Subject: small motorized camera slider for our hire counters

Hello,

We hire out camera kits to travelling film makers. We need a battery-powered slider that moves a camera along a short track for video and time-lapse, run from a phone over Bluetooth or by a button. We expect to take 4,000 a year.

It should carry 2.27 kg over 203.2 mm on a level track, and cross it within 6.5 seconds. One charge should last 24 hours of time-lapse. The user must be able to turn the camera all the way round, tilt it 25 degrees any way and lock it with one hand. The camera should come off and go back on in seconds, without tools and without play.

Our customers are not gentle. They will pick the slider up by one end with the camera on, switched off, and the camera must not run down. A 50 N shove along the track must break nothing. They work outdoors in dry weather, with sand about, so we want no grease on the track.

Packed, it goes in a pocket of 500 x 130 x 90 mm. We want 590 g ready for use, without the camera. It must stand on a table, on rough ground with 20 mm stones under it, and on tripods with 1/4"-20 or 3/8"-16 screws. The camera's socket is 1/4"-20 to ISO 1222. Our chargers are 5 V micro-USB B, and our shutter leads have a 2.5 mm plug.

We do our own repairs, so a tired battery must come out with hand tools and without disturbing the drive.

The works cost should stay under 140 euros. I understand that you have milling, turning, sheet-metal and printing in house, and regular suppliers for forgings, springs, mouldings, circuit boards, castings, sintered parts, extrusions, gears, rubber, stampings and coatings.

Regards,
Purchasing, camera hire

## Design

**What the customer's handling asks for**

The camera weighs 2.27 x 9.81 = 22.3 N. With carriage and head, about 2.5 kg moves. On a level track the drive fights friction only. The hard cases come from handling: carried on end, the moving parts pull about 24 N along the track, and a shove brings up to 50 N. If the camera's centre lies 35 mm above its base, it also loads the head's pivot with 22.3 N x 76 mm = 1.7 Nm.

Crossing 203.2 mm in 6.5 s takes 31 mm/s, so I aim for 36.

**A frame that is its own track**

Two steel rails with ball carriages would run well. But two bars of 7 x 5 x 320 mm weigh 176 g, out of 590 g. They also cost money and dislike sand. I make the frame one hollow 6063 extrusion instead, 114.3 x 27 mm with 1.5 mm skins, and let it guide the carriage. The same die forms the belt's groove, the guide grooves, a cable groove and the ports for the end screws.

A 317 mm window takes the 103 mm carriage, its travel, two 4.5 mm bumpers and 1 mm to spare at each end. That leaves a 43 mm bay at each end: drive on the right, battery and board on the left. A bridge stays under the middle for the tripod pad. Two 34 x 68 mm holes in the floor save about 9 g each.

**Moving the camera, and holding it with the power off**

A 6 mm steel leadscrew, 320 mm long, would weigh 71 g and lie open to the sand. A GT2 belt weighs 4.5 g and runs hidden in the top grooves of both rails. But a belt on a plain gearmotor runs back when the slider is lifted by one end, and a brake would add cost and current. So a worm drives the pulley's shaft. With module 0.6 on a 7 mm pitch diameter its lead angle is 4.9 degrees, and it holds while friction in the mesh stays above about 0.08.

The gearmotor gives 900 rpm. Over a 30-tooth wheel and a 36-tooth pulley that is 900 / 30 x 72 mm = 36 mm/s. Its 20 mNm x 30 x 0.37 efficiency / 11.46 mm gives 19 N at the belt. The carriage asks 9 N of friction and 1 N to speed up in 0.1 s.

In line with the rails, motor and worm would need 77 mm of bay. Laid across, they fit in the 43 mm.

**Keeping the shove out of the motor**

A 50 N shove becomes 50 x 11.46 / 9 = 64 N of thrust on the worm. A small gearhead shouldn't take that, so the worm has two 5 x 9 x 3 ball bearings of its own in a turned housing, good for 85 N of thrust. It floats 0.08 mm round the motor's shaft and is driven by the flat alone.

The bracket is 1.5 mm 5052 sheet. The seats for worm and pulley shaft are reamed in it in one jig, because they set the 12.6 mm centre distance. Two dowels line its upper pulley bearing up with the lower one in the drive tray.

**Dry shoes in a V**

Four moulded acetal shoes, in a grade with 20 % PTFE, run without grease in a 90 degree V at the mouth of each guide groove. An extrusion's gap varies, so fixed shoes would rattle or jam. Springs of 10.5 N behind the two rear shoes press all four home and follow the gap by at least 0.6 mm either way. Friction is 4 x 10.5 N x 1.41 x 0.15 = 9 N.

**Aiming, locking and folding the head**

The ball stands on the carriage and the head's barrel swings round it. A barrel fixed to the carriage, with the ball's stem on top, could not lie down for packing. Upright, the head would fill the 90 mm pocket to 0.2 mm. Folded forward into a recess in the carriage, it brings the height to 80 mm.

A knob pushes a 35 degree wedge, which presses a cup on the 22 mm ball. I estimate 700 N on the ball from 0.5 Nm at the knob, and 3.5 Nm of holding torque against the 1.7 Nm needed. The wedge bears on a 7075 plate screwed to the die-cast body, so the lock's force stays out of the plastic cap.

A disc stays on the camera. Its twelve V-grooves sit on six ribs of the cap, and a sprung catch with a 10 degree ramp draws it down, which takes up the play.

**Standing among stones**

Four legs fold across the ends, where they add nothing to the height; under the floor they would. Standing, they splay 36 degrees past upright against a stop, so the load pushes them into it. The feet then hang 25 mm above the ground. Disc springs give each hinge steady friction. On a table the slider stands on four rubber feet.

**Battery, board and leads**

A 2300 mAh cell at 3.7 V holds 8.5 Wh, which lasts 24 hours at 0.35 W on average. Between moves the worm holds the camera without current. The board lies above the cell, with both sockets on its front edge. The motor's leads run along the front rail behind a foam strip, and no cable goes to the carriage. The aluminium would screen the antenna, so it sits inside the plastic end cap.

**Processes that suit 4,000 a year**

At this volume moulds pay. Trays, shoes, pulley, idlers, covers and legs are injection moulded, the legs in glass-filled nylon for the load on their hinges. The carriage is die-cast A380: milled, it would start as a 386 g block. Worm, shafts, ball stud and camera screw are turned. Motor, belt, bearings, cell, sockets and the other screws are bought.

**Assembly in a row, and repair**

The frame is closed above both bays, so the drive can't be put together inside it. Cell tray, carriage and drive tray stand in a row on a sled, the belt drops over the open wheels and into its clamps, and the whole row slides in from the right. Plinths are screwed to the trays from below. Then come the head, belt tension, bezel, end caps and legs.

The cell leaves through a gap in its tray behind the left end cap. The legs cover that cap's screws, so two taped hub covers, two pivot screws and two legs come off first.

**Check against the brief**

- Travel: met, 203.2 mm.
- Payload on a level track: met, with 19 N against 10 N, or against 15 N with the stiffer shoe springs that aiming needs. Climbing steeply with full load isn't possible.
- Crossing time: met, 5.6 s plus the ramps.
- 24 hours: to be tested; it rests on the 0.35 W average. That takes 8.4 Wh, nearly all that a new cell holds, so the real average must be measured and kept low enough for an aged or cold one.
- Aiming: met for the angles, a full turn and at least 28 degrees each way, but missed for a steady carriage. With full load leaned right back or aside, a rear shoe carries 12 to 14 N against its 10.5 N spring, and leaned diagonally about 17 N, so it can give way and let the carriage rock. Both springs must be stiffened to more than 17 N, and play there is then to be tested. Friction rises to about 4 x 17 N x 1.41 x 0.15 = 14 N, still under the belt's 19 N.
- One-hand lock: to be tested at 0.5 Nm, as the 3.5 Nm of holding torque is an estimate, and missed for hirers who overtighten. At about twice that torque I expect the cast body to reach yield in places, and a cracked body drops the camera. Its walls must be thickened to bear the hardest turn of a hand: that torque has still to be measured, and the walls worked out from it.
- Camera on and off: met without tools; freedom from play to be tested.
- No running down: to be tested with a greased, worn worm, and with a worn clutch that the worm's grease has reached, as it must still hold the 24 N.
- 50 N shove: missed on end, to be tested on the level. Held on end, the moving parts add 24 N, which brings the thrust to 94 N before friction, over the bearing's 85 N. Even at 64 N, the worm's bearings also take about 100 and 125 N of side load, as the wheel's forces act well beyond both. One acetal tooth alone would see 64 / (5 x 0.6 x 0.36) = 59 MPa, near its yield. A slip clutch must go between worm wheel and pulley, slipping at about 35 N on the belt: above the 24 N on end, yet only 35 x 11.46 / 9 = 45 N of thrust. Its friction faces, its spring and the room for them, on a shaft where wheel and pulley touch, have still to be worked out. The model below doesn't have this clutch, the thicker head body or the stiffer shoe springs yet, and all three hold up its release. Each slip costs a new homing run. If the hand follows through on end, the carriage also meets a bumper with (74 - 35 - 14) N x 0.2 m = 5 J, so bumper and tray wall must be tested for that.
- Pocket: met, 432 x 121 x 80 mm, the width being that of the plinths.
- Mass: missed. I estimate about 685 g, of which the head is 85 g. I know no cheap way to shed 95 g: would the buyer accept 685 g, plus what the clutch and the thicker head body add?
- Both tripod threads: met. Stones: met, 25 mm.
- Table: met for the 25 degrees asked. With full load leaned that far back, the camera's centre lies 46 mm behind the middle. On plinths no wider than the frame's flat floor the rubber feet would end at 37 mm, and the slider would be close to tipping. So the plinths are 121 mm wide and the feet end at 55 mm, outside the 14 + 76 x sin 28 = 50 mm that the centre reaches at 28 degrees. The legs reach 77 mm and are safe. Turned round, the head can fold back to 60 degrees with the camera on. Its centre then lies at 14 + 76 x sin 60 = 80 mm, and that of camera and slider together at 80 x 2.27 / 2.96 = 61 mm: past those feet, so the instructions call for the legs there.
- ISO 1222 screw, micro-USB and 2.5 mm jack: met. Bluetooth: provided. Button: missed so far, as it only stops a move and switches off; the controller's program must let it start one too.
- Sand: no grease on the track, but no seals either; to be tested. The plinths' ends are open at the top beside the frame and catch some sand, but they lie below the track and can be shaken out.
- Battery change: to be tested. Hand tools suffice and the drive stays in place, but it is slow, and both the covers and the new cell need fresh tape. Prising a cell off foam tape can pierce the pouch and start a fire, so two stretch-release strips hold it. Their tabs stand at the gap, and pulling them frees the cell.
- Cost: not costed, so the 140 euros aren't shown. Parts, clutch and assembly time must be priced and added up before release. The extruded track, moulded shoes, single motor and hand-set head serve it.

Reversing loses roughly 0.2 mm at the carriage, from the worm's mesh and its loose fit on the motor's shaft. I accept that, as a tighter fit could bind.

design.py (build123d, millimetres) builds the pieces and their assembly, and ends with product, the parts list, where each made piece names the folder of its shop programs. Its other words: bodies: what moves as one, the first standing still; joins: how the copies of a body hold; joints: a tree, each at 0 in the pose drawn; after: joints that move first; holds_by: the pair that keeps a setting, or hand, or load; lifted: off the floor for this move; stops: copies that meet at the end of a range; couples: gears, screws, belts and cables; springs: their two ends; cables: drawn only; order: each copy with the way it comes from, and how far; show: about six seconds of the product at work; comes_out: pulls right out; in_place: wound, tied or threaded where it sits; carries: the load of its use; yearly: how many are made in a year; spec: the ratings, loads, sizes and flows of such a product; turn: leaves its place by turning; lead: screwed in along its way; aside: pushed off its place meanwhile; drives: what moves each axis; tools: tool points with their payload; tolerances: datums, sizes and fits that matter, by piece. Part 1 of 3:

FILE: design.py
"""Motorized camera slider: 203.2 mm of travel, 2.27 kg of payload.

X runs along the rails, Y across them. Heights are from the frame's middle plane, which stands LIFT above the floor.
"""
import math

from build123d import *


CUT, KEEP = Mode.SUBTRACT, Mode.INTERSECT
SIDES = (1, -1)
TRAVEL, PAYLOAD_KG = 203.2, 2.27
BALL_Y, BALL_Z = 14, 23  # the head's pivot

# Frame: one hollow extrusion with half-round sides
WIDTH, HEIGHT, SKIN = 114.3, 27, 1.5
TOP, BORE_TOP, ARC_Y = HEIGHT / 2, HEIGHT / 2 - SKIN, (WIDTH - HEIGHT) / 2
END_X, END_SLOPE, DECK_CHAMFER = 201.5, 15, 0.6
DECK_END = END_X - TOP * math.tan(math.radians(END_SLOPE)) - DECK_CHAMFER
RAIL_Y, RAIL_TOP = 48, 9.5
BELT_GROOVE, CABLE_GROOVE, LOW_GROOVE = (2.9, 8.2), (-5.1, -2.9), (-8.3, -6.3)
CABLE_Y, CABLE_Z, STRIP_L, STRIP_W = -RAIL_Y - 5.6, sum(CABLE_GROOVE) / 2, 300, 2  # in the front rail
GUIDE_W, GUIDE_DEPTH, GUIDE_V = 2.8, 3.4, 0.9  # the shoes run in the 90 degree V at the groove's mouth
PORT_Y, PORT_CORE, PORT_SLIT, PORT_THREAD, PORT_DEPTH = 53, 2.05, 1.3, 2.5, 8  # screw ports for the end caps
RAMP_R, TOP_RAMP_X, LOW_RAMP_X, BRIDGE_RAMP_X = 16, 149.5, 154, 52
WINDOW_X, LOW_WINDOW_X, BRIDGE_X, WINDOW_R = 158.5, 163, 43, 3.2
FLOOR_HOLE = (34, 68, 5)  # saves weight
PANEL_X, BUTTON_Y, BUTTON_HOLE, BUTTON_CHAMFER = -180.5, -30, 13, 0.7
LED_YS, LED_HOLE = [-14 + 13 * k for k in range(5)], 1.5
BEZEL_X, BEZEL_Z, BEZEL_L, BEZEL_H = -179, 4.5, 28, 12

# Underside
PLINTH_X, PLINTH_TOP, PLINTH_SOLE, PLINTH_RIM, PLINTH_H, PLINTH_WALL = 185, (38, 121, 6), (30, 117, 4), 2, 5, 1.3
PLINTH_SCREWS, PLINTH_SEAT = [(8.5, 37), (-8.5, -37)], 1.6  # between the feet
FOOT_Y, FOOT_TOP, FOOT_H, FOOT_SINK, FOOT_TAPER = 49, (28, 17, 3), 3.3, 0.4, 30  # the soles end at 55, outside the leaned camera's centre
PAD_SIZE, PAD_H, PAD_WALL, PAD_TAPER, PAD_BOSS_H = (55, 76, 7), 5.5, 1.2, 30, 2.5
PAD_SCREWS = [(sx * 18, sy * 28) for sx in SIDES for sy in SIDES]
QUARTER_INCH, THREE_EIGHTHS = (6.35, 1.27), (9.525, 25.4 / 16)  # ISO 1222: 1/4-20 and 3/8-16 UNC, diameter and pitch
PAD_SOCKETS = [(BALL_Y, THREE_EIGHTHS, 15), (-4, QUARTER_INCH, 11)]  # y, thread, hole in the bridge

# End caps and legs: heights run outward from the frame's sloping end
CAP_H, CAP_T, CAP_TAPER, CAP_WALL, CAP_LIP, CAP_LIP_H = 26.6, 3, 30, 1.6, (94, 24.4, 6), 2
CAP_SCREW_X, CAP_SCREW_HOLE, CAP_SCREW_SINK = END_X + 1.6, 2.7, 5
PIVOT_D, PIVOT_L, PIVOT_HEAD, INSERT_D, INSERT_L = 5, 6, (9, 1.5), 4, 5  # shoulder screw in a brass insert
INSERT_Z = 1.3  # the shoulder is tightened onto the insert, so the stack's height sets the friction
WASHER_D, WASHER_BORE, FRICTION_T, SHIM_T = 12, 6.4, 1.6, 0.5
DISC_SPRING, DISC_SPRINGS = (5.2, 10, 0.58), 3  # DIN 2093 A10, free height 0.75, in series: 0.5 mm give 295 N, which hold 0.65 Nm
LUG_R, LUG_H, LUG_HALF = (7.1, 10), 2.2, 14  # stop lug
LEG_Z, LEG_WAIST, LEG_TOP, LEG_EDGE = 3.4, 6, 9, 0.7
LEG_ROOT_R, TIP_AT, TIP_R, LEG_TOP_R = 12, (56, 8), 4, (6.8, 2.2)
TIP_FROM, TIP_SEAM_R = 28.5, 16  # the seam between leg and tip is bowed toward the tip
TONGUE_R, TONGUE_Z = (8, 2), (4.6, 7.6)  # inside the tip
HUB_WEB = INSERT_Z + PIVOT_L - DISC_SPRINGS * DISC_SPRING[2] - SHIM_T
HUB_COVER = [(LEG_TOP, 5, 22.6, 12), (11.5, 6.7, 19, 11.2), (13.4, 7.8, 15.6, 9)]  # height, middle along the leg, length, width
HUB_PEGS, HUB_PEG_D = (8.5, 13.2), 2.4
SPLAY = 36  # of the line from pivot to tip, outward from upright
TIP_ANGLE, TIP_REACH = math.degrees(math.atan2(TIP_AT[1], TIP_AT[0])), math.hypot(*TIP_AT)
# Each leg of an end: its pivot across the cap, its heading when stowed and when standing
LEGS = [(-ARC_Y, 0, -90 - SPLAY - TIP_ANGLE), (ARC_Y, 180, 270 + SPLAY - TIP_ANGLE)]
SWING = 90 + SPLAY + TIP_ANGLE
SIN_END, COS_END = math.sin(math.radians(END_SLOPE)), math.cos(math.radians(END_SLOPE))
END_PLANE = Plane((END_X, 0, 0), x_dir=(0, 1, 0), z_dir=(COS_END, 0, SIN_END))
LIFT = (TIP_REACH * math.cos(math.radians(SPLAY)) + TIP_R) * COS_END - (LEG_Z + 1.5 * LEG_EDGE) * SIN_END

# Trays, which close the end bays toward the window
TRAY_Y, TRAY_END, TRAY_RIM, TRAY_WALL, TRAY_CORNER_R, TRAY_CORNER_Y = 47.7, 201, -8, 1.2, 11, 38
TRAY_FLOOR = -BORE_TOP + TRAY_WALL
POST_D, PILOT_D, PINS_MEET = 5, 1.8, -4.6  # for 2.2 mm thread-forming screws
RIB_T, RIB_HIGH, RIB_MIDDLE, RIB_LOW = 1.3, 0, -2.5, -5.6  # the low ones pass under the cables
BUMPER_Y, BUMPER_Z, BUMPER_D, BUMPER_STEM = -28, 0.5, 7, 3.5
BUMPER_H, OVERRUN = 4.5, 1  # the working travel ends this far short of the bumpers

# Belt: GT2, 2 mm pitch, in the top groove of both rails
PITCH, BELT_W, BELT_Z, BELT_Y = 2, 4, 3.9, 49.4
BELT_BACK, BELT_LAND, BELT_TIP, TOOTH_W = 0.38, 0.25, 1.0, 1.1  # from the pitch line
PULLEY_TEETH, PULLEY_X, FLANGE_T = 36, 184, 0.8
PULLEY_R = PULLEY_TEETH * PITCH / math.tau
PULLEY_Y, FLANGE_Z = BELT_Y - PULLEY_R, BELT_Z - FLANGE_T
IDLER_D, IDLER_FLANGE, IDLER_LEFT_X, IDLER_POST, IDLER_POST_TOP = 8.2, 9.4, -164, 6.6, 2.6
IDLER_R = IDLER_D / 2 + BELT_TIP
IDLER_Y, IDLER_RIGHT_X = BELT_Y - IDLER_R, PULLEY_X + PULLEY_R - IDLER_R
IDLERS = [(IDLER_LEFT_X, -IDLER_Y), (IDLER_LEFT_X, IDLER_Y), (IDLER_RIGHT_X, -IDLER_Y)]
BEARING_BORE, BEARING_D, BEARING_W, BEARING_FLANGE = 3, 6, 2.5, (7.2, 0.6)  # MR63ZZ and MF63ZZ
MOULDED_SEAT, REAMED_SEAT, K5 = BEARING_D - 0.07, BEARING_D - 0.01, 0.004
IDLER_BEARING_Z, PIN_SHANK = BELT_Z + (BELT_W - BEARING_W) / 2, 7

# Worm drive: 9000 rpm / 10 / 30 x 72 mm = 36 mm/s
MESH_EASE = 0.1  # on the centre distance, which the bracket's two reamed seats hold
MODULE, WHEEL_TEETH, WHEEL_W, WHEEL_HUB, BACKLASH, PRESSURE = 0.6, 30, 5, 9, 0.06, 20
WORM_PITCH_D, WORM_THREAD, WORM_RELIEF, WORM_ROOT_W = 7, (19.5, 29.5), 3, 0.4  # lengths along the worm run from the motor's face
WORM_D, WORM_ROOT, WORM_LEAD = WORM_PITCH_D + 2 * MODULE, WORM_PITCH_D - 2.5 * MODULE, math.pi * MODULE
HELIX = math.degrees(math.atan(MODULE / WORM_PITCH_D))
# The worm runs in two bearings, which pass its thrust to the housing's web; it only slides on the motor's shaft
WORM_JOURNAL, WORM_SHOULDER, WORM_BEARING_D, WORM_BEARING_W, WORM_BEARING_ZS = 5, 6, 9, 3, (3.8, 9.2)  # MR95ZZ
WORM_FLOAT = 0.08  # all round the motor's shaft, which drives by its flat and so is no third bearing
WORM_START, WORM_BORE, HOUSING_D, HOUSING_L, HOUSING_WEB, HOUSING_HOLE = 2, 3.2, 17, 11, 8, 2.2
WORM_COLLAR = (WORM_JOURNAL + 0.1, 6.5, WORM_BEARING_ZS[0] - WORM_START)
MOTOR_X, MOTOR_Y, MOTOR_Z = PULLEY_X - (WORM_PITCH_D + MODULE * WHEEL_TEETH) / 2 - MESH_EASE, 13.3, -1.7
MOTOR_D, MOTOR_L, MOTOR_PILOT_H, MOTOR_SHAFT, MOTOR_SHAFT_L, MOTOR_FLAT, MOTOR_HOLES = 16, 47, 1.5, 3, 10, 1, 13
MOTOR_SCREWS = [(s * MOTOR_HOLES / math.sqrt(8),) * 2 for s in SIDES]  # slantwise, to clear wheel and pulley
ENCODER_SOCKET, SADDLE_Y, LOOP_X, LOOP_Y = (MOTOR_X + 8.1, MOTOR_Y - MOTOR_L + 5.05), -12, 197, 2  # the leads' loop lets the tray come out 70 mm
LOOP_Z = RIB_HIGH + 1.2  # the loop lies over the idler's rib, under the belt
SHAFT_D, SHAFT_KNURL, SHAFT_COLLAR, SHAFT_LOW, SHAFT_HIGH = 5, 5.08, 6.5, -7.7, 7.7
BRACKET_T, BRACKET_Z, BRACKET_X, BRACKET_Y, BRACKET_R = 1.5, SHAFT_HIGH + BEARING_FLANGE[1], (160.7, 193.8), (28.5, 45), 7  # inside the belt's loop
BRACKET_LEG_Y, BRACKET_LEG_W, BRACKET_LEG_END, BRACKET_ARM = MOTOR_Y + HOUSING_L, 18, -9.3, (182.4, 16.5)
BRACKET_SCREWS, BRACKET_DOWELS = [(163.7, 41), (186.5, 20)], [(163.7, 36.5), (191, 20)]
DOWEL_D, DOWEL_L, DOWEL_DEPTH, DOWEL_ZONE = 2.5, 8, 6, 0.04  # ISO 2338; they keep the pulley's two bearing seats in line
DOWEL_DRILL, DOWEL_PRESS, DOWEL_SLIP = DOWEL_D - 0.2, DOWEL_D - 0.03, DOWEL_D + 0.01  # drilled, then reamed in the tray and in the bracket
TRAY_SEAT_CORE, TRAY_SEAT = BEARING_D - 0.4, BEARING_D - 0.05  # the lower bearing's seat, as moulded and as milled

# Board, cell and sockets under the left deck
BOARD_X, BOARD_Y, BOARD_Z, BOARD_T, BOARD_HOLE = (-196.5, -170.2), (-46.6, 43), 6.1, 1.6, 2.4
BOARD_SCREWS = [*[(-PLINTH_X - x, -y) for x, y in PLINTH_SCREWS], (-180, -PLINTH_SCREWS[0][1])]
CELL_X, CELL_SIZE = -181.7, (34, 62, 10)  # a 103460 pouch with its protection circuit folded on
CELL_TAPE, CELL_TAPE_YS, CELL_TAB_H = (33, 12, 0.2), (16, -16), 6  # the tabs stand up in the tray's gap
USB_X, USB_Z, JACK_X, JACK_Z, JACK_L, JACK_NOSE = -185.5, 4.8, -174, 3.6, 12.5, 1.1
MOTOR_SOCKET, CELL_SOCKET, ANTENNA_SOCKET = (-186.3, -15), (-187, 20), (-194.2, 30.5)  # middle of each mouth
ANTENNA, ANTENNA_Z = (35, 9, 0.2), 2  # on the plastic end cap, outside the metal
BEZEL_BACK, BEZEL_FLOOR, BEZEL_WAIST, BEZEL_WALL = 46.7, 47.8, 52, 1.1  # both sockets' mouths are flush with the floor
SWITCH_H, SWITCH_BODY, BUTTON_STROKE = 2.5, 1.7, 0.25
BUTTON_FLOAT = 0.5  # under the deck, so that tolerances don't hold the switch down

# Carriage
CAR_L, CAR_W, CAR_R, CAR_BOTTOM, CAR_SHOULDER, CAR_CROWN_R, CAR_WALL = 103, 95, 3, -3.2, 9, 2500, 1.2
CAR_TOP = BORE_TOP - 0.6  # passes under the deck
RECESS, RECESS_FLOOR, RECESS_DRAFT, RECESS_BLEND = (37, 62, 15), 1, 7, 2.6
TENON_FLATS, TENON_H, STUD_BOSS = 8.5, 1.7, 17  # keys the stud against pan torque
SHOE_X, SHOE_L, SHOE_EARS, SHOE_H, SHOE_BACK, SHOE_EAR_T = 39.5, 14, 18, 6.3, 44.2, 1.2
# The rear shoes float 0.7 in and 0.8 out. Their springs, 10.5 N each, press all four into the rails' Vs and leave no play either way
SHOE_SPRING_D, SHOE_SPRING_WIRE, SHOE_SPRING_L, SHOE_SPRING_FREE = 5, 0.6, 8, 12
MAGNET_D, MAGNET_T, MAGNET_X, MAGNET_Z = 6, 3, 1.7 - CAR_L / 2, 6  # trips the board's home sensor about 7 mm before the left end
CLAMP_X, CLAMP_L, CLAMP_TAB, CLAMP_T, CLAMP_SCREW_Y, CLAMP_TRAVEL = 14.5, 12, 24, 3, -40, 4
TENSION_BOSS_X, TENSION_Z = 35, FLANGE_Z - CLAMP_T / 2
COVER_SCREWS, COVER_H, COVER_WALL, COVER_SEAT = [(sx * 45, sy * 31) for sx in SIDES for sy in SIDES], 4.2, 1, 1.8
COVER_THREAD_L, CLAMP_THREAD_L = 7.2, 5.3

# Ball head: heights run from the ball's centre
BALL_D, BALL_FLAT, STEM_D, STUD_FLANGE, STUD_FLANGE_T, STUD_BLEND, STUD_EDGE = 22, 9, 11, 17, 1.2, 1.5, 0.8
BARREL_R, BARREL_ARC, BARREL_WALL, SEAM_GROOVE, GATE_LAND = 18, 115, 1.5, 0.4, 36
BARREL_FOOT, SEAM, HEAD_CAP_TOP, DISC_TOP, HEAD_TOP = -6.5, 22.5, 36.5, 39.3, 40.5
THROAT, SLOT_W = -5, 11.4
SEAT_TOP, ARCH_TOP = -3, 11
BACK_WALL, KNOB_BOSS, BOSS_BLEND = 3.5, (8.4, 10, 1), 1.5  # at the seam
PLATE_SCREWS, PLATE_THREAD_L = [(sx * 12.5, sy * 5.8) for sx in SIDES for sy in SIDES], 5.7  # the lock's force stays in metal
HEAD_SCREWS, HEAD_SCREW_Z = [(s * 12.5, 0) for s in SIDES], 27
PLATE_T, PLATE_R, PLATE_W, PLATE_CORNER, PLATE_HOLE = 3, 16.2, 17, 1, 2.2
CUP_LOW, CUP_TOP, WEDGE_Z, WEDGE_ANGLE, WEDGE_Y, WEDGE_W = 6.2, 12.1, 15.2, 35, (-4, 8.3), 12
# 0.5 Nm on the knob give 700 N on the ball, which holds 3.5 Nm; the payload asks 1.7. The greased wedge is steep enough to let go.
KNOB_Z, KNOB_BOLT, KNOB_PITCH = 15.5, 20, 0.8
KNOB_D, KNOB_LOW_D, KNOB_HUB, KNOB_FLUTES = 23, 20.5, 12, 24
KNOB_HUB_END, KNOB_LOW, KNOB_RIM, KNOB_TOP = -4.5, -2, 5, 7  # from under the bolt's head
COLLAR_WAIST, COLLAR_RIM, COLLAR_FOOT = (9.1, KNOB_LOW), (10.6, KNOB_LOW - 2.4), (7.5, KNOB_LOW - 5.7)  # radius, height
HOOD_W, HOOD_Y, HOOD_TOP = 19, 19.5, 33.5

# Quick release: the catch's ramp wedges the camera screw down, and so draws the disc's V-grooves onto the cap's ribs
CATCH_BUTTON, CATCH_FACE_R, CATCH_ARCH_R, CATCH_CROWN, CATCH_RIBS, CATCH_RIB_STEP = 19, 20.4, 24, 33.3, 8, 0.12
CATCH_W, CATCH_TOP, CATCH_Y, CATCH_PLAY, CATCH_EARS, CATCH_EAR_T = 15.4, 32.6, (-13, 9), 0.2, 18.4, 1.7
CATCH_EYE, CATCH_STROKE, CATCH_SPARE = 11.8, 2.3, 1  # the spare travel takes up tolerances and wear
SPRING_D, SPRING_WIRE, SPRING_L, SPRING_FREE = 7, 0.7, 9, 13.2  # 9 N latched, 13 N to let go
LATCH_D, LATCH_NECK, LATCH_COLLAR, LATCH_HOOK, LATCH_TIP, LATCH_NOSE_R = 11, 5, 32.9, 30.25, (2, 23), 24
LATCH_RAMP = math.tan(math.radians(10))  # locks itself
DISC_BOSS, DISC_LOW, DISC_BORE = 33.6, HEAD_CAP_TOP + 0.1, 7
VEE_RADII, VEE_APEX, VEE_RIBS, VEE_GROOVES = (9, 14.6), HEAD_CAP_TOP + 1.6, 6, 12


def level(z):
    return Plane.XY.offset(z)


def outline(points, plane=Plane.XY):
    """A closed sketch through points; an entry of two points is an arc through the first to the second."""
    edges, here = [], points[0]
    for step in [*points[1:], points[0]]:
        if isinstance(step[0], tuple):
            edges.append(Edge.make_three_point_arc(here, *step))
            here = step[1]
        elif step != here:
            edges.append(Edge.make_line(here, step))
            here = step
    with BuildSketch(plane) as sketch:
        add(Face(Wire(edges)))
    return sketch.sketch


def turned(points, mode=Mode.ADD):
    """Revolves an outline of (radius, height) about Z."""
    revolve(outline(points, Plane.XZ).faces(), Axis.Z, mode=mode)


def rounds(places, d, z0, z1, draft=0, mode=Mode.ADD, plane=Plane.XY):
    """Round bosses or holes of diameter d at z0, which narrow toward z1 by the draft."""
    far = d / 2 - abs(z1 - z0) * math.tan(math.radians(draft))
    with Locations(*[plane.location * Pos(x, y, (z0 + z1) / 2) for x, y in places]):
        if draft:
            Cone(*((d / 2, far) if z1 > z0 else (far, d / 2)), abs(z1 - z0), mode=mode)
        else:
            Cylinder(d / 2, abs(z1 - z0), mode=mode)


def pads(places, size, z0, z1, taper=0, mode=Mode.ADD, plane=Plane.XY):
    """Pads or pockets of size (length, width, corner radius) at z0, which narrow toward z1 by the taper."""
    length, width, radius = size
    high = abs(z1 - z0)
    with BuildPart(mode=Mode.PRIVATE) as pad:
        if radius:
            with BuildSketch():
                RectangleRounded(length, width, radius)
            extrude(amount=high)
            if taper:
                draft(pad.faces().filter_by(Axis.Z, reverse=True), Plane.XY, taper)
        else:
            lean = high * math.tan(math.radians(taper))
            with Locations((0, 0, high / 2)):
                Wedge(length, high, width, lean, lean, length - lean, width - lean, rotation=(90, 0, 0))
    add([plane.location * Pos(x, y, z0) * Rot(180 * (z1 < z0), 0, 0) * pad.part for x, y in places], mode=mode)


def polar(r, angle):
    return (r * math.cos(math.radians(angle)), r * math.sin(math.radians(angle)))


def sector(r0, r1, a0, a1):
    mid = (a0 + a1) / 2
    return [polar(r0, a0), polar(r1, a0), (polar(r1, mid), polar(r1, a1)), polar(r0, a1), (polar(r0, mid), polar(r0, a0))]


def inset(size, by):
    return (size[0] - 2 * by, size[1] - 2 * by, size[2] - by)


def pair(x, y=0):
    return [(x, y), (-x, y)]


CENTRE = [(0, 0)]


# ---------------------------------------------------------------- frame and underside
def frame_section():
    with BuildSketch() as bore:
        SlotOverall(WIDTH - 2 * SKIN, HEIGHT - 2 * SKIN)
    with BuildSketch() as hollow:
        Rectangle(2 * RAIL_Y, HEIGHT)
        for low, high in (BELT_GROOVE, CABLE_GROOVE, LOW_GROOVE):
            with Locations((0, (low + high) / 2)):
                Rectangle(WIDTH, high - low)
        RectangleRounded(2 * (RAIL_Y + GUIDE_DEPTH), GUIDE_W, 0.4)
        Rectangle(2 * PORT_Y, PORT_SLIT)
        with Locations(*pair(RAIL_Y)):
            RegularPolygon(GUIDE_W / 2 + GUIDE_V, 4)
        with Locations(*pair(PORT_Y)):
            Circle(PORT_CORE / 2)
        add(bore.sketch, mode=KEEP)
    with BuildSketch() as section:
        SlotOverall(WIDTH, HEIGHT)
        add(hollow.sketch, mode=CUT)
        fillet([v for v in section.vertices() if abs(abs(v.X) - RAIL_Y) < 0.01 and GUIDE_W < abs(v.Y) < RAIL_TOP], 0.4)
    return section.sketch


def plinth_holes():
    return [(s * (PLINTH_X + x), s * y) for s in SIDES for x, y in PLINTH_SCREWS]


def make_frame():
    with BuildPart() as frame:
        extrude(Plane.YZ * frame_section(), END_X + TOP, both=True)
        for turn in (0, 180):
            split(bisect_by=Plane(Rot(0, 0, turn) * END_PLANE.location), keep=Keep.BOTTOM)
        for s in SIDES:  # the decks' ends are chamfered
            extrude(outline([(s * DECK_END, TOP), (s * (DECK_END + SKIN), TOP - SKIN), (s * END_X, TOP)], Plane.XZ), WIDTH, both=True, mode=CUT)
        with BuildSketch(Plane.XZ):  # reliefs above and below leave the rails, the decks and the bridge
            with Locations((0, RAIL_TOP + RAMP_R)):
                SlotCenterToCenter(2 * TOP_RAMP_X, 2 * RAMP_R)
            with Locations(*pair((LOW_RAMP_X + BRIDGE_RAMP_X) / 2, -RAIL_TOP - RAMP_R)):
                SlotCenterToCenter(LOW_RAMP_X - BRIDGE_RAMP_X, 2 * RAMP_R)
        extrude(amount=WIDTH, both=True, mode=CUT)
        pads(CENTRE, (2 * WINDOW_X, 2 * TRAY_Y, WINDOW_R), 0, TOP, mode=CUT)  # blunt the skins' edges
        pads(pair((LOW_WINDOW_X + BRIDGE_X) / 2), (LOW_WINDOW_X - BRIDGE_X, 2 * TRAY_Y, WINDOW_R), -TOP, 0, mode=CUT)
        pads(pair(PLINTH_X), FLOOR_HOLE, -TOP, 0, mode=CUT)
        rounds(plinth_holes(), 2.5, -TOP, 0, mode=CUT)
        rounds(PAD_SCREWS, 3.4, -TOP, 0, mode=CUT)
        for y, _, hole in PAD_SOCKETS:
            rounds([(0, y)], hole, -TOP, 0, mode=CUT)
        rounds([(PANEL_X, y) for y in LED_YS], LED_HOLE, 0, TOP, mode=CUT)
        with Locations((PANEL_X, BUTTON_Y, TOP)):
            CounterSinkHole(BUTTON_HOLE / 2, BUTTON_HOLE / 2 + BUTTON_CHAMFER, 2 * SKIN, 90)
        with BuildSketch(Plane.XZ.offset(RAIL_Y - 1)):
            with Locations((BEZEL_X, BEZEL_Z)):
                SlotOverall(BEZEL_L, BEZEL_H)
        extrude(amount=TOP, mode=CUT)
        for s in SIDES:
            rounds(pair(PORT_Y), PORT_THREAD, s * (END_X - PORT_DEPTH), s * (END_X + 1), mode=CUT, plane=Plane.YZ)
    return frame.part


def tripod_pad_casting():
    """Its face against the bridge lies at z = 0."""
    floor = PAD_WALL - PAD_H
    with BuildPart() as pad:
        pads(CENTRE, PAD_SIZE, 0, -1, 3)
        pads(CENTRE, inset(PAD_SIZE, math.tan(math.radians(3))), -1, -PAD_H, PAD_TAPER)
        skin = pad.part
        pads(CENTRE, inset(PAD_SIZE, PAD_WALL), 0, floor, PAD_TAPER, CUT)
        pads([(0, y) for y, _, _ in PAD_SOCKETS], (PAD_SIZE[0], 1.6, 0), floor, 0, 3)
        pads(CENTRE, (1.6, PAD_SIZE[1], 0), floor, 0, 3)
        rounds(PAD_SCREWS, 7, floor, 0, 3)
        add(skin, mode=KEEP)
        for y, (d, pitch), hole in PAD_SOCKETS:
            rounds([(0, y)], hole, floor, PAD_BOSS_H, 2)
            rounds([(0, y)], d - pitch - 0.6, PAD_BOSS_H, -PAD_H, 2, CUT)
        fillet(pad.edges().filter_by(Plane.XY).filter_by_position(Axis.Z, floor - 0.01, floor + 0.01), 0.6)
    return pad.part


def make_tripod_pad():
    with BuildPart() as pad:
        add(tripod_pad_casting())
        rounds(PAD_SCREWS, 3, -PAD_H, 0, mode=CUT)
        for y, (d, _), _ in PAD_SOCKETS:
            rounds([(0, y)], d, -PAD_H, PAD_BOSS_H, mode=CUT)
    return pad.part


def make_plinth():
    floor = PLINTH_WALL + 0.2 - PLINTH_H
    with BuildPart() as plinth:
        for wall, sole, mode in ((0, -PLINTH_H, Mode.ADD), (PLINTH_WALL, floor, CUT)):
            for z, size in ((0, inset(PLINTH_TOP, wall)), (wall / 2 - PLINTH_RIM, inset(PLINTH_TOP, wall + 0.1)), (sole, inset(PLINTH_SOLE, wall / 3))):
                with BuildSketch(level(z)):
                    RectangleRounded(*size)
            loft(ruled=True, mode=mode)
        rounds(PLINTH_SCREWS, 7.4, floor, 0, 1)
        pads([(0, s * (FOOT_Y + y)) for s in SIDES for y in (-6, 2)], (PLINTH_SOLE[0], 1, 0), floor, 0, 0.5)  # carry the feet; the inner ones bear on the frame
        pads([(0, s * FOOT_Y) for s in SIDES], inset(FOOT_TOP, -0.1), -PLINTH_H, FOOT_SINK - PLINTH_H, mode=CUT)
        rounds(PLINTH_SCREWS, 4.8, -PLINTH_H, -PLINTH_SEAT, 1, CUT)
        rounds(PLINTH_SCREWS, 2.5, -PLINTH_H, 0, mode=CUT)
    return plinth.part


def make_foot():
    with BuildPart() as foot:
        pads(CENTRE, FOOT_TOP, 0, -FOOT_H, FOOT_TAPER)
        fillet(foot.edges().group_by(Axis.Z)[0], 0.8)
        pads(CENTRE, FOOT_TOP, 0, FOOT_SINK)
    return foot.part


# ---------------------------------------------------------------- end caps and legs
CAP_SCREW_PLANE = Plane(END_PLANE.location.inverse() * Plane.YZ.offset(CAP_SCREW_X).location)


def make_end_cap():
    pivots, drop = pair(ARC_Y), CAP_SCREW_PLANE.origin.Y
    with BuildPart() as seats:  # oblong, for screws that run along the rails
        pads(pair(PORT_Y, 1.5 * drop), (CAP_SCREW_SINK, CAP_SCREW_SINK + 0.6, 2.4), 0, CAP_T)
        split(bisect_by=CAP_SCREW_PLANE)
    with BuildPart() as cap:
        with BuildSketch():
            SlotCenterToCenter(2 * ARC_Y, CAP_H)
        extrude(amount=CAP_WALL, taper=CAP_TAPER)
        rounds(pivots, HEIGHT, 0, CAP_T, 12)
        pads(CENTRE, CAP_LIP, 0, -CAP_LIP_H, END_SLOPE + 1)  # pilot in the frame's bore
        pads(CENTRE, (2 * ARC_Y - 2 * INSERT_D, CAP_LIP[1] - 2 * CAP_WALL, 3), -CAP_LIP_H, 0, 1, CUT)
        pads([(x - math.copysign(2.5, x), s * 7) for x, _ in pivots for s in SIDES], (7, 6, 2.5), -CAP_LIP_H, 0, 1, CUT)
        rounds(pivots, 2 * INSERT_D + 0.2, 0, INSERT_Z - INSERT_L, 1.5)
        rounds(pivots, INSERT_D, INSERT_Z - INSERT_L, INSERT_Z, mode=CUT)
        rounds(pivots, PIVOT_D + 0.15, INSERT_Z, CAP_T, mode=CUT)
        rounds(pivots, WASHER_D + 0.1, LEG_Z - FRICTION_T, CAP_T, mode=CUT)
        for x, stowed, standing in LEGS:  # each lug is as long as its leg's swing leaves room for
            half = LUG_HALF + (SWING - abs(standing - stowed)) / 2
            middle = (stowed + standing) / 2
            extrude(Pos(x, 0, CAP_T) * outline(sector(*LUG_R, middle - half, middle + half)), LUG_H, dir=(0, 0, 1))
        pads(pair(PORT_Y, drop / 2), (CAP_SCREW_HOLE, CAP_SCREW_HOLE + 0.6, 1.3), 0, CAP_T, mode=CUT)
        add(seats.part, mode=CUT)
    return cap.part


def teardrop(root, tip, z):
    """A leg's outline. One edge runs along X, so that two legs nest when stowed."""
    spread = 90 - math.degrees(math.asin((root - tip) / TIP_REACH))
    end = [(TIP_AT[0] + x, TIP_AT[1] + y) for x, y in (polar(tip, TIP_ANGLE + a) for a in (-spread, 0, spread))]
    heel = [polar(root, TIP_ANGLE + a) for a in (spread, 180, -spread)]
    return outline([heel[0], (heel[1], heel[2]), end[0], (end[1], end[2])], level(z))


def blade():
    with BuildPart() as body:
        loft([teardrop(LEG_ROOT_R - LEG_EDGE, TIP_R - LEG_EDGE, LEG_Z), teardrop(LEG_ROOT_R, TIP_R, LEG_Z + LEG_EDGE),
              teardrop(LEG_ROOT_R, TIP_R, LEG_WAIST), teardrop(*LEG_TOP_R, LEG_TOP)], ruled=True)
        for z, radius in ((LEG_TOP, 2.2), (LEG_WAIST, 1.5), (LEG_Z + LEG_EDGE, 0.8), (LEG_Z, 0.8)):
            fillet(body.edges().filter_by(Plane.XY).filter_by_position(Axis.Z, z - 0.01, z + 0.01), radius)
    return body.part


def leg_tongue():
    with BuildPart() as tongue:
        extrude(teardrop(*TONGUE_R, TONGUE_Z[0]), TONGUE_Z[1] - TONGUE_Z[0], dir=(0, 0, 1))
        rounds([polar(r, TIP_ANGLE) for r in (42, 49)], 2, 0, LEG_TOP, mode=CUT)  # key the tip on
    return tongue.part


ALONG_LEG = Plane.XY.rotated((0, 0, TIP_ANGLE))


def leg_hub(mode):
    pads(CENTRE, (2 * TIP_FROM, 2 * TIP_SEAM_R + 0.1, TIP_SEAM_R), 0, LEG_TOP + 1, mode=mode, plane=ALONG_LEG)


def make_leg():
    half = SWING / 2 + LUG_HALF
    with BuildPart() as leg:
        add(blade())
        leg_hub(KEEP)
        add(leg_tongue())
        rounds(CENTRE, PIVOT_D + 0.2, 0, LEG_TOP, mode=CUT)
        rounds(CENTRE, DISC_SPRING[1] + 0.5, LEG_TOP, HUB_WEB, 1, CUT)
        extrude(outline(sector(LUG_R[0] - 0.3, LUG_R[1] + 0.3, -half, half), level(LEG_Z)), CAP_T + LUG_H + 0.3 - LEG_Z, dir=(0, 0, 1), mode=CUT)
        rounds([(x, 0) for x in HUB_PEGS], HUB_PEG_D, LEG_TOP - 2.6, LEG_TOP, mode=CUT, plane=ALONG_LEG)
        pads([(18.7, s * 3.9) for s in SIDES], (13.4, 6, 1.5), LEG_Z, LEG_Z + 2, 3, CUT, ALONG_LEG)
    return leg.part


def make_leg_tip():
    with BuildPart() as tip:
        add(blade())
        leg_hub(CUT)
        add(leg_tongue(), mode=CUT)
    return tip.part


def make_hub_cover():
    """The raised oblong on each leg, over its pivot screw."""
    with BuildPart() as cover:
        for z, middle, length, width in HUB_COVER:
            with BuildSketch(level(z)), Locations((middle, 0)):
                SlotOverall(length, width)
        loft(ruled=True)
        pads([(6.8, 0)], (16.6, 8.6, 4), LEG_TOP, HUB_COVER[1][0], 8, CUT)
        rounds([(x, 0) for x in HUB_PEGS], HUB_PEG_D - 0.2, LEG_TOP - 2.4, HUB_COVER[1][0])
        chamfer(cover.edges().group_by(Axis.Z)[0], 0.3)
    return cover.part


# ---------------------------------------------------------------- trays
def tray_pan(wall=0):
    """The outside of a tray's pan, or the room inside its wall."""
    low, rim = wall - BORE_TOP, TRAY_RIM
    across = [(ARC_Y - 0.2, low), (TRAY_Y - 0.7 - wall * 0.8, low + 0.7), (TRAY_Y - wall, rim)]
    along = [(WINDOW_X + wall * 1.6, rim), (LOW_WINDOW_X + wall * 0.6, low), (TRAY_END - 0.2 - wall, low), (TRAY_END - wall, rim)]
    with BuildPart() as pan:
        extrude(outline(along, Plane.XZ), RAIL_Y, both=True)
        extrude(outline(across + [(-y, z) for y, z in across[::-1]], Plane.YZ), 2 * END_X, both=True, mode=KEEP)
    return pan.part


def tray_shell(bumper_y):
    """Pan and window wall of the right-hand tray. The wall's ends sweep round to meet the rails."""
    top = BORE_TOP - 0.25
    window = (60, 2 * (TRAY_CORNER_Y + TRAY_CORNER_R), TRAY_CORNER_R)
    middle = [(WINDOW_X - window[0] / 2, 0)]
    across = [(TRAY_Y, TRAY_RIM), (TRAY_Y - 0.2, top - 0.7), (ARC_Y, top)]
    with BuildPart() as shell:
        pads(middle, inset(window, -TRAY_WALL - 0.2), TRAY_RIM, top, 0.5)
        pads(middle, inset(window, -(top - TRAY_RIM) * math.tan(math.radians(0.5))), top, TRAY_RIM, 0.5, CUT)
        extrude(outline(across + [(-y, z) for y, z in across[::-1]], Plane.YZ), 2 * END_X, both=True, mode=KEEP)
        split(bisect_by=Plane((WINDOW_X - 4.5, 0, 0), z_dir=(1, 0, -0.01)))
        add(tray_pan())
        add(tray_pan(TRAY_WALL), mode=CUT)
        with BuildPart():  # gussets behind the bumper and the wall's ends
            pads([(WINDOW_X + 2.6, y) for s in SIDES for y in (bumper_y + s * 4, s * (TRAY_CORNER_Y + 1))], (3.8, 1.2, 0), TRAY_FLOOR, 7, 0.5)
            split(bisect_by=Plane((WINDOW_X + 2, 0, 7), z_dir=(-1, 0, -0.3)))
    return shell.part


def ribs(top, *path):
    """Webs that lead the belt's pull, and knocks on the wall, to the posts that are screwed to the frame"""
    for (x0, y0), (x1, y1) in zip(path, path[1:]):
        length = math.hypot(x1 - x0, y1 - y0)
        pads([(length / 2, 0)], (length, RIB_T, 0), TRAY_FLOOR - 0.5, top, 0.7, plane=Plane((x0, y0, 0), x_dir=(x1 - x0, y1 - y0, 0)))


def screw_posts(places, top):
    rounds(places, POST_D + 0.2, TRAY_FLOOR - 0.6, top, 0.5)
    for end in (-BORE_TOP, top):
        rounds(places, PILOT_D, end, min(PINS_MEET, top - 2.5), 0.5, CUT)


def idler_post(x, y, facing):
    rounds(CENTRE, IDLER_POST, TRAY_FLOOR - 0.6, IDLER_POST_TOP, 1, plane=Plane((x, y, 0), x_dir=facing))
    rounds([(x, y)], BEARING_BORE + 0.05, IDLER_POST_TOP, PINS_MEET, 0.5, CUT)
    rounds([(x, y)], BEARING_BORE + 0.5, -BORE_TOP, PINS_MEET, 1, CUT)


def finish_tray(turn):
    """Trims the posts to the pan's underside, and opens the bumper's hole."""
    with BuildPart(mode=Mode.PRIVATE) as below:
        pads([(PLINTH_X, 0)], (60, WIDTH, 0), -TOP, TRAY_RIM)
        add(tray_pan(), mode=CUT)
    add(Rot(0, 0, turn) * below.part, mode=CUT)
    rounds([(BUMPER_Y, BUMPER_Z)], BUMPER_STEM, -WINDOW_X - 2, WINDOW_X + 2, mode=CUT, plane=Plane.YZ)


def cell_door():
    """A gap in the pan's rim, through which the cell comes out once the end cap is off"""
    with BuildPart() as door:
        pads([(-TRAY_END, 0)], (4, CELL_SIZE[1] + 2, 0), TRAY_RIM, TRAY_FLOOR, 3)
    return door.part


def make_cell_tray():
    outer, rear, inner = BOARD_SCREWS
    with BuildPart() as tray:
        add(Rot(0, 0, 180) * tray_shell(-BUMPER_Y))
        add(cell_door(), mode=CUT)
        for s, post in zip(SIDES, (rear, inner)):
            idler = (IDLER_LEFT_X, s * IDLER_Y)
            ribs(RIB_HIGH, (0.2 - WINDOW_X, s * 42), idler, post)
            ribs(RIB_MIDDLE, idler, (IDLER_LEFT_X, s * TRAY_CORNER_Y))
        ribs(RIB_LOW, inner, outer)
        ribs(RIB_LOW, (-WINDOW_X - 4, BUMPER_Y - 4), inner)
        screw_posts(BOARD_SCREWS, BOARD_Z)
        for x, y in IDLERS[:2]:
            idler_post(x, y, (0, -y, 0))
        pads([(CELL_X - 4.5 - 3 * s, s * (CELL_SIZE[1] / 2 + 1.3)) for s in SIDES], (9, 1.1, 0), TRAY_FLOOR, TRAY_RIM, 1)  # cradle
        finish_tray(180)
    return tray.part


def drive_tray_moulding():
    shaft, (rear, front), (inner, outer) = [(PULLEY_X, PULLEY_Y)], plinth_holes()[:2], BRACKET_SCREWS
    with BuildPart() as saddle:  # carries the motor's tail
        ribs(RIB_LOW, (WINDOW_X + 4, SADDLE_Y), (MOTOR_X + MOTOR_D / 2 + 1, SADDLE_Y))
        rounds([(MOTOR_X, MOTOR_Z)], MOTOR_D + 0.1, -TRAY_Y, TRAY_Y, mode=CUT, plane=Plane.XZ)
    with BuildPart() as tray:
        add(tray_shell(BUMPER_Y))
        add(saddle.part)
        # from the wall's free end to the bracket's post: they prop the idler against both runs of the belt
        ribs(RIB_HIGH, (WINDOW_X + 1, -TRAY_CORNER_Y - 1), front, IDLERS[2], BRACKET_DOWELS[1])
        ribs(RIB_LOW, (PULLEY_X + 4, rear[1]), rear, outer)
        ribs(RIB_HIGH, (outer[0], outer[1] + 6), (outer[0], outer[1] - 7))
        ribs(BELT_Z, (WINDOW_X + 0.5, TRAY_CORNER_Y + 1), (inner[0], TRAY_CORNER_Y + 1))
        screw_posts(BRACKET_SCREWS + BRACKET_DOWELS, BRACKET_Z)
        screw_posts([rear], RIB_LOW + 0.8)
        screw_posts([front], RIB_HIGH)
        idler_post(*IDLERS[2], (0, 1, 0))
        rounds(shaft, BEARING_D + 3.6, TRAY_FLOOR, SHAFT_LOW, 1)
        turned_seat = [(0, -BORE_TOP), (2.5, -BORE_TOP), (2.5, SHAFT_LOW - BEARING_W), (TRAY_SEAT_CORE / 2, SHAFT_LOW - BEARING_W),
                       (TRAY_SEAT_CORE / 2, SHAFT_LOW - 0.5), (BEARING_D / 2 + 0.3, SHAFT_LOW), (0, SHAFT_LOW)]
        with BuildPart(mode=Mode.PRIVATE) as seat:
            turned(turned_seat)
        add(Pos(*shaft[0]) * seat.part, mode=CUT)
        finish_tray(0)
    return tray.part


def make_drive_tray():
    with BuildPart() as tray:
        add(drive_tray_moulding())
        rounds([(PULLEY_X, PULLEY_Y)], TRAY_SEAT, SHAFT_LOW - BEARING_W, SHAFT_LOW, mode=CUT)
        rounds(BRACKET_DOWELS, DOWEL_DRILL, BRACKET_Z - DOWEL_DEPTH - 0.5, BRACKET_Z, mode=CUT)
        rounds(BRACKET_DOWELS, DOWEL_PRESS, BRACKET_Z - DOWEL_DEPTH, BRACKET_Z, mode=CUT)
    return tray.part


def make_bumper():
    stem, neck = BUMPER_STEM / 2, -TRAY_WALL - 0.15
    with BuildPart() as bumper:
        turned([(0, neck - 2.2), (stem - 0.6, neck - 2.2), (stem + 0.5, neck - 0.4), (stem + 0.5, neck), (stem, neck), (stem, 0),
                (BUMPER_D / 2, 0), (BUMPER_D / 2 - 0.6, BUMPER_H), (0, BUMPER_H)])
        fillet(bumper.edges().group_by(Axis.Z)[-1], 1)
    return bumper.part


# ---------------------------------------------------------------- drive
def d_outline(d, flat, z=0):
    """A bore with one flat, toward +Y."""
    corner = math.sqrt(d * d / 4 - flat * flat)
    return outline([(-corner, flat), ((0, -d / 2), (corner, flat))], level(z))


def bracket_plan():
    """The plate's outline, clockwise from the leg's left side to its right."""
    (x0, x1), (y0, y1), (arm_x, arm_y), r = BRACKET_X, BRACKET_Y, BRACKET_ARM, BRACKET_R
    return [(MOTOR_X - BRACKET_LEG_W / 2, y0), (x0, y0), (x0, y1), (x1 - r, y1), (x1, y1 - r), (x1, arm_y), (arm_x, arm_y), (arm_x, y0),
            (MOTOR_X + BRACKET_LEG_W / 2, y0)]


def make_motor_bracket():
    t, top, y, plan = BRACKET_T, BRACKET_Z + BRACKET_T, BRACKET_LEG_Y, bracket_plan()
    corner = (BRACKET_X[1] - BRACKET_R * (1 - math.sqrt(0.5)), BRACKET_Y[1] - BRACKET_R * (1 - math.sqrt(0.5)))
    with BuildPart() as bracket:
        with BuildSketch(Plane.YZ.offset(MOTOR_X)) as side:
            Polygon((y, BRACKET_LEG_END), (y + t, BRACKET_LEG_END), (y + t, BRACKET_Z), (BRACKET_Y[0], BRACKET_Z), (BRACKET_Y[0], top), (y, top), align=None)
            fillet(side.vertices().sort_by_distance((y + t, BRACKET_Z))[0], t)
            fillet(side.vertices().sort_by_distance((y, top))[0], 2 * t)
        extrude(amount=BRACKET_LEG_W / 2, both=True)
        extrude(outline([*plan[1:4], (corner, plan[4]), *plan[5:-1]], level(BRACKET_Z)), t, dir=(0, 0, 1))
        rounds([(PULLEY_X, PULLEY_Y)], REAMED_SEAT, BRACKET_Z, top, mode=CUT)
        rounds(BRACKET_SCREWS, 2.5, BRACKET_Z, top, mode=CUT)
        rounds(BRACKET_DOWELS, DOWEL_SLIP, BRACKET_Z, top, mode=CUT)
        rounds([(MOTOR_X, MOTOR_Z)], WORM_BEARING_D + 0.01, -y, -y - t, mode=CUT, plane=Plane.XZ)
        rounds([(MOTOR_X + dx, MOTOR_Z - dz) for dx, dz in MOTOR_SCREWS], HOUSING_HOLE, -y, -y - t, mode=CUT, plane=Plane.XZ)
    return bracket.part


def housing_bore():
    """From the motor's face: a seat for its pilot and the first bearing, the web, and a seat for the second, whose end pilots in the bracket."""
    seat, web, (low, high) = (WORM_BEARING_D - 0.01) / 2, HOUSING_WEB / 2, WORM_BEARING_ZS
    return [(seat + 0.3, 0), (seat, 0.3), (seat, low + WORM_BEARING_W), (web, low + WORM_BEARING_W), (web, high), (seat, high),
            (seat, HOUSING_L - 0.3), (seat + 0.3, HOUSING_L)]


def make_worm_housing():
    with BuildPart() as housing:
        turned([*housing_bore(), (HOUSING_D / 2, HOUSING_L), (HOUSING_D / 2, 0)])
        rounds(MOTOR_SCREWS, HOUSING_HOLE, 0, HOUSING_L, mode=CUT)
    return housing.part


def worm_shank():
    """From the motor's end: a k5 journal, and the shoulder for the second bearing."""
    journal, shoulder = (WORM_JOURNAL + K5) / 2, WORM_BEARING_ZS[1] + WORM_BEARING_W
    return [(journal - 0.3, WORM_START), (journal, WORM_START + 0.3), (journal, shoulder), (WORM_SHOULDER / 2, shoulder),
            (WORM_SHOULDER / 2, WORM_THREAD[0] - WORM_RELIEF)]


def worm_drive_bore(z=0):
    return d_outline(MOTOR_SHAFT + 2 * WORM_FLOAT, MOTOR_FLAT + WORM_FLOAT, z)


def make_worm():
    r, root, neck, (start, end) = WORM_D / 2, WORM_ROOT / 2, WORM_ROOT / 2 - 0.125, WORM_THREAD
    first, mouth = PULLEY_Y - MOTOR_Y - 4 * WORM_LEAD, WORM_ROOT_W / 2 + (r + 0.1 - root) * math.tan(math.radians(PRESSURE))
    with BuildPart() as groove:
        with BuildLine() as path:
            Helix(WORM_LEAD, WORM_LEAD, r)
        sweep(outline([(root, -WORM_ROOT_W / 2), (r + 0.1, -mouth), (r + 0.1, mouth), (root, WORM_ROOT_W / 2)], Plane.XZ), path.line, is_frenet=True)
    with BuildPart() as worm:
        turned([(0, WORM_START), *worm_shank(), (neck, start - WORM_RELIEF), (neck, start), (r, start), (r, end - 0.5), (r - 0.5, end), (0, end)])
        for k in range(7):
            add(Pos(0, 0, first + k * WORM_LEAD) * groove.part, mode=CUT)
        rounds(CENTRE, WORM_BORE, MOTOR_SHAFT_L, end, mode=CUT)
        extrude(worm_drive_bore(WORM_START), MOTOR_SHAFT_L - WORM_START, dir=(0, 0, 1), mode=CUT)
        rounds(CENTRE, MOTOR_SHAFT + 0.6, WORM_START, WORM_START + 1, 45, CUT)
    return worm.part


def make_worm_collar():
    """Bonded behind the first bearing, whose inner ring is pressed on against a gauge until the end play is gone."""
    return ring(*WORM_COLLAR)

def wheel_outline():
    """Involute teeth, the first one on +X."""
    pitch = MODULE * WHEEL_TEETH / 2
    base, root, tip = pitch * math.cos(math.radians(PRESSURE)), pitch - 1.25 * MODULE, pitch + MODULE

    def involute(r):
        return math.tan(math.acos(base / r)) - math.acos(base / r)

    def half(r):
        return math.degrees((math.pi * MODULE / 2 - BACKLASH) / (2 * pitch) + involute(pitch) - involute(r))

    points = []
    for k in range(WHEEL_TEETH):
        a = 360 * k / WHEEL_TEETH
        points += [polar(root, a - half(base)), polar(base, a - half(base)), (polar(pitch, a - half(pitch)), polar(tip, a - half(tip))),
                   (polar(tip, a), polar(tip, a + half(tip))), (polar(pitch, a + half(pitch)), polar(base, a + half(base))), polar(root, a + half(base))]
    return outline(points)


def make_worm_wheel():
    twist = math.degrees(WHEEL_W * math.tan(math.radians(HELIX)) / (MODULE * WHEEL_TEETH / 2))
    with BuildPart() as wheel:
        face = (Pos(0, 0, -WHEEL_W / 2) * Rot(0, 0, -twist / 2) * wheel_outline()).face()
        add(Solid.extrude_linear_with_rotation(face, (0, 0, -WHEEL_W / 2), (0, 0, WHEEL_W), twist))
        rounds(CENTRE, WHEEL_HUB, WHEEL_W / 2, FLANGE_Z - MOTOR_Z)
        rounds(CENTRE, SHAFT_D, -WHEEL_W / 2, FLANGE_Z - MOTOR_Z, mode=CUT)
        rounds(CENTRE, SHAFT_D + 0.6, -WHEEL_W / 2, 1 - WHEEL_W / 2, 45, CUT)
    return wheel.part


def make_pulley():
    top = BELT_Z + BELT_W
    with BuildPart() as pulley:
        with BuildSketch(level(BELT_Z)):  # GT2 grooves
            Circle(PULLEY_R - BELT_LAND)
            with PolarLocations(PULLEY_R - 0.42, PULLEY_TEETH):
                Circle(0.6, mode=CUT)
        extrude(amount=BELT_W)
        rounds(CENTRE, 2 * PULLEY_R + 1.4, FLANGE_Z, BELT_Z)
        web, hub, rim = FLANGE_Z + 1.8, SHAFT_HIGH - 0.4, PULLEY_R - 2.4
        turned([(0, FLANGE_Z), (SHAFT_D / 2 + 0.3, FLANGE_Z), (SHAFT_D / 2, FLANGE_Z + 0.3), (SHAFT_D / 2, hub), (WHEEL_HUB / 2 - 0.1, hub),
                (WHEEL_HUB / 2, web), (rim - 0.1, web), (rim, top), (0, top)], CUT)
    return pulley.part


def shaft_profile():
    """From the top: a k5 journal, its shoulder, a straight knurl that is 0.08 tight in wheel and pulley, the collar that they stop on, and the lower journal."""
    journal, shoulder, knurl, collar = (BEARING_BORE + K5) / 2, 2, SHAFT_KNURL / 2, SHAFT_COLLAR / 2
    low, seat, high = SHAFT_LOW - BEARING_W, MOTOR_Z - WHEEL_W / 2, SHAFT_HIGH + BEARING_W
    return [(0, high), (journal - 0.3, high), (journal, high - 0.3), (journal, SHAFT_HIGH), (shoulder, SHAFT_HIGH), (knurl, SHAFT_HIGH - 1),
            (knurl, seat), (collar, seat), (collar, seat - 1), (shoulder, seat - 1), (shoulder, SHAFT_LOW), (journal, SHAFT_LOW),
            (journal, low + 0.3), (journal - 0.3, low), (0, low)]


def make_pulley_shaft():
    with BuildPart() as shaft:
        turned(shaft_profile())
    return shaft.part


def make_idler():
    top, seat = BELT_Z + BELT_W, MOULDED_SEAT / 2
    with BuildPart() as idler:
        turned([(2.55, FLANGE_Z), (IDLER_FLANGE / 2, FLANGE_Z), (IDLER_FLANGE / 2, BELT_Z), (IDLER_D / 2, BELT_Z), (IDLER_D / 2, top),
                (seat + 0.2, top), (seat, top - 0.4), (seat, IDLER_BEARING_Z), (2.55, IDLER_BEARING_Z)])
    return idler.part


def pin_profile():
    """A k5 journal, a collar, and a knurled shank for the tray's post."""
    journal, shank, high, low = (BEARING_BORE + K5) / 2, BEARING_BORE / 2 + 0.025, IDLER_BEARING_Z + BEARING_W + 0.4, IDLER_POST_TOP - PIN_SHANK
    return [(0, high), (journal - 0.3, high), (journal, high - 0.3), (journal, IDLER_BEARING_Z), (2, IDLER_BEARING_Z), (2, IDLER_POST_TOP),
            (shank, IDLER_POST_TOP), (shank, low + 0.5), (shank - 0.3, low), (0, low)]


def make_idler_pin():
    with BuildPart() as pin:
        turned(pin_profile())
    return pin.part


# The belt's loop, anticlockwise from the middle of the front run: a straight, then a quarter turn round each wheel
BELT_WHEELS = [(IDLER_RIGHT_X, IDLERS[2], IDLER_R), (IDLER_Y + PULLEY_Y, (PULLEY_X, PULLEY_Y), PULLEY_R),
               (PULLEY_X - IDLER_LEFT_X, IDLERS[1], IDLER_R), (2 * IDLER_Y, IDLERS[0], IDLER_R)]
BELT_LOOP = sum(straight + r * math.pi / 2 for straight, _, r in BELT_WHEELS) - IDLER_LEFT_X
FIRST_TOOTH = (BELT_WHEELS[0][0] + IDLER_R * math.pi / 2 + BELT_WHEELS[1][0]) % PITCH
# Each clamp stands where its middle pocket meets a tooth
CLAMP_XS = [s * (phase + PITCH * round((CLAMP_X - phase) / PITCH)) for s, phase in zip(SIDES, (FIRST_TOOTH, (BELT_LOOP - FIRST_TOOTH) % PITCH))]


def on_belt(s, out):
    """The point s along the pitch line, and out beyond it."""
    for k, (straight, (x, y), r) in enumerate(BELT_WHEELS):
        s -= straight
        if s < r * math.pi / 2:
            (dx, dy), (bx, by) = polar(r + out, 90 * k - 90 + math.degrees(max(s, 0) / r)), polar(min(s, 0), 90 * k)
            return (x + dx + bx, y + dy + by)
        s -= r * math.pi / 2
    return (IDLER_LEFT_X + s, -BELT_Y - out)


def make_belt():
    back, face, s = [on_belt(0, BELT_BACK)], [], 0
    for straight, _, r in BELT_WHEELS:
        s += straight
        back += [on_belt(s, BELT_BACK), (on_belt(s + r * math.pi / 4, BELT_BACK), on_belt(s + r * math.pi / 2, BELT_BACK))]
        s += r * math.pi / 2
    for s in (FIRST_TOOTH + PITCH * k for k in range(int(BELT_LOOP / PITCH))):
        face += [on_belt(s - TOOTH_W / 2, -BELT_LAND), (on_belt(s, -BELT_TIP), on_belt(s + TOOTH_W / 2, -BELT_LAND))]
    with BuildPart() as belt:
        extrude(Face(outline(back, level(BELT_Z)).wire(), [outline(face, level(BELT_Z)).wire()]), BELT_W, dir=(0, 0, 1))
    return belt.part


# ---------------------------------------------------------------- controls
def make_board():
    with BuildPart() as board:
        pads([(sum(BOARD_X) / 2, sum(BOARD_Y) / 2)], (BOARD_X[1] - BOARD_X[0], BOARD_Y[1] - BOARD_Y[0], 0), 0, BOARD_T)
        rounds(BOARD_SCREWS, BOARD_HOLE, 0, BOARD_T, mode=CUT)
    return board.part


def make_button():
    r, foot, flange = BUTTON_HOLE / 2 - 0.15, BOARD_Z + BOARD_T + SWITCH_H, BORE_TOP - BUTTON_FLOAT
    with BuildPart() as button:
        turned([(0, foot), (1.2, foot), (2.4, flange - 1), (r + 1.2, flange - 1), (r + 1.2, flange), (r, flange),
                (r, TOP - 0.6), (r - 0.3, TOP - 0.3), (0, TOP - 0.3)])
    return button.part


def make_light_guide():
    dots = [(0, y) for y in LED_YS]
    with BuildPart() as guide:
        pads([dots[2]], (3.4, LED_YS[-1] - LED_YS[0] + 4, 1), BORE_TOP, BORE_TOP - 1.3, 2)
        rounds(dots, LED_HOLE - 0.12, BORE_TOP, TOP)
        chamfer(guide.edges().group_by(Axis.Z)[-1], 0.1)
        rounds(dots, 2.4, BORE_TOP - 1.3, BORE_TOP - 1.8, 10)
    return guide.part


def usb_outline(grow, plane):
    """The micro-USB B mouth, 6.9 x 1.85, upside down."""
    w, h = 3.45 + grow, 0.925 + grow
    return outline([(-w, -h), (w, -h), (w, h - 0.75 - grow / 2), (w - 0.75 - grow / 2, h), (0.75 + grow / 2 - w, h), (-w, h - 0.75 - grow / 2)], plane)


def make_bezel():
    """A cup whose rim follows the frame's round side; z runs outward from the frame's middle."""
    length, high, floor = BEZEL_L - 0.2, BEZEL_H - 0.2, BEZEL_FLOOR
    relief = Plane((length / 2 - 4.8, 0, BEZEL_BACK), z_dir=(-1, 0, 1))  # clears the belt
    with BuildPart() as room:
        with BuildSketch(Plane((0, 0, WIDTH / 2), x_dir=(1, 0, 0), z_dir=(0, 0, -1))):
            SlotOverall(length - 2 * BEZEL_WALL, high - 2 * BEZEL_WALL)
        extrude(amount=WIDTH / 2 - floor, taper=1)
        split(bisect_by=relief.offset(1))
    with BuildPart() as bezel:
        for reach in (WIDTH / 2 + 1, BEZEL_BACK):
            with BuildSketch(level(BEZEL_WAIST)):
                SlotOverall(length, high)
            extrude(amount=reach - BEZEL_WAIST, taper=0.6)
        rounds([(-BEZEL_Z, ARC_Y)], HEIGHT, -length, length, mode=KEEP, plane=Plane.YZ)
        split(bisect_by=relief)
        add(room.part, mode=CUT)
        extrude(usb_outline(0.7, Plane((USB_X - BEZEL_X, USB_Z - BEZEL_Z, floor))), 2, both=True, mode=CUT)
        rounds([(JACK_X - BEZEL_X, JACK_Z - BEZEL_Z)], 4.6, BEZEL_BACK, floor + 1, mode=CUT)
    return bezel.part


# ---------------------------------------------------------------- carriage
def carriage_hull(wall=0):
    """The carriage's outside, or the room inside its wall: drafted sides, a chamfer, a slight crown and the head's recess."""
    size, shoulder = inset((CAR_L, CAR_W, CAR_R), wall), CAR_SHOULDER - 0.4 * wall
    waist = inset(size, (shoulder - CAR_BOTTOM) * math.tan(math.radians(1.5)))
    floor = RECESS_FLOOR - 1.4 * wall
    mouth = inset(RECESS, -wall - (TOP - RECESS_FLOOR) * math.tan(math.radians(RECESS_DRAFT)))
    with BuildPart() as hull:
        pads(CENTRE, size, CAR_BOTTOM, shoulder, 1.5)
        with BuildSketch(level(shoulder)):
            RectangleRounded(*waist)
        with BuildSketch(level(shoulder + 4)):
            RectangleRounded(waist[0] - 8, waist[1] - 8, waist[2])
        loft(ruled=True)
        crown = [(CAR_W, CAR_BOTTOM), (CAR_W, CAR_TOP - wall - CAR_W ** 2 / (2 * CAR_CROWN_R))]
        extrude(outline([*crown, ((0, CAR_TOP - wall), (-CAR_W, crown[1][1])), (-CAR_W, CAR_BOTTOM)], Plane.YZ), CAR_L, both=True, mode=KEEP)
        pads(CENTRE, mouth, TOP, floor, RECESS_DRAFT, CUT)
        recess = [e for e in hull.edges() if abs(e.center().X) < mouth[0] / 2 + 1 and abs(e.center().Y) < mouth[1] / 2 + 1]
        fillet([e for e in recess if e.bounding_box().min.Z > shoulder], RECESS_BLEND - wall)
        fillet([e for e in hull.edges() if abs(e.center().Z - floor) < 0.01], 1.5 + wall)
    return hull.part


def carriage_notches():
    """What is left out of the skirt, for the shoes and the belt clamps."""
    shoes = [((sx * SHOE_X, sy * CAR_W / 2), SHOE_L + 0.1, CAR_BOTTOM + SHOE_H + 0.05) for sx in SIDES for sy in SIDES]
    clamps = [(place, CLAMP_L + CLAMP_TRAVEL + 1, BELT_GROOVE[1]) for place in pair(CLAMP_X, -CAR_W / 2)]
    with BuildPart() as notches:
        for (x, y), length, top in shoes + clamps:
            half, flare = length / 2, (top - CAR_BOTTOM) * math.tan(math.radians(3))
            notch = [(x - half - flare, CAR_BOTTOM), (x + half + flare, CAR_BOTTOM), (x + half, top), (x - half, top)]
            extrude(outline(notch, Plane.XZ.offset(-y)), 2.2, both=True)
    return notches.part
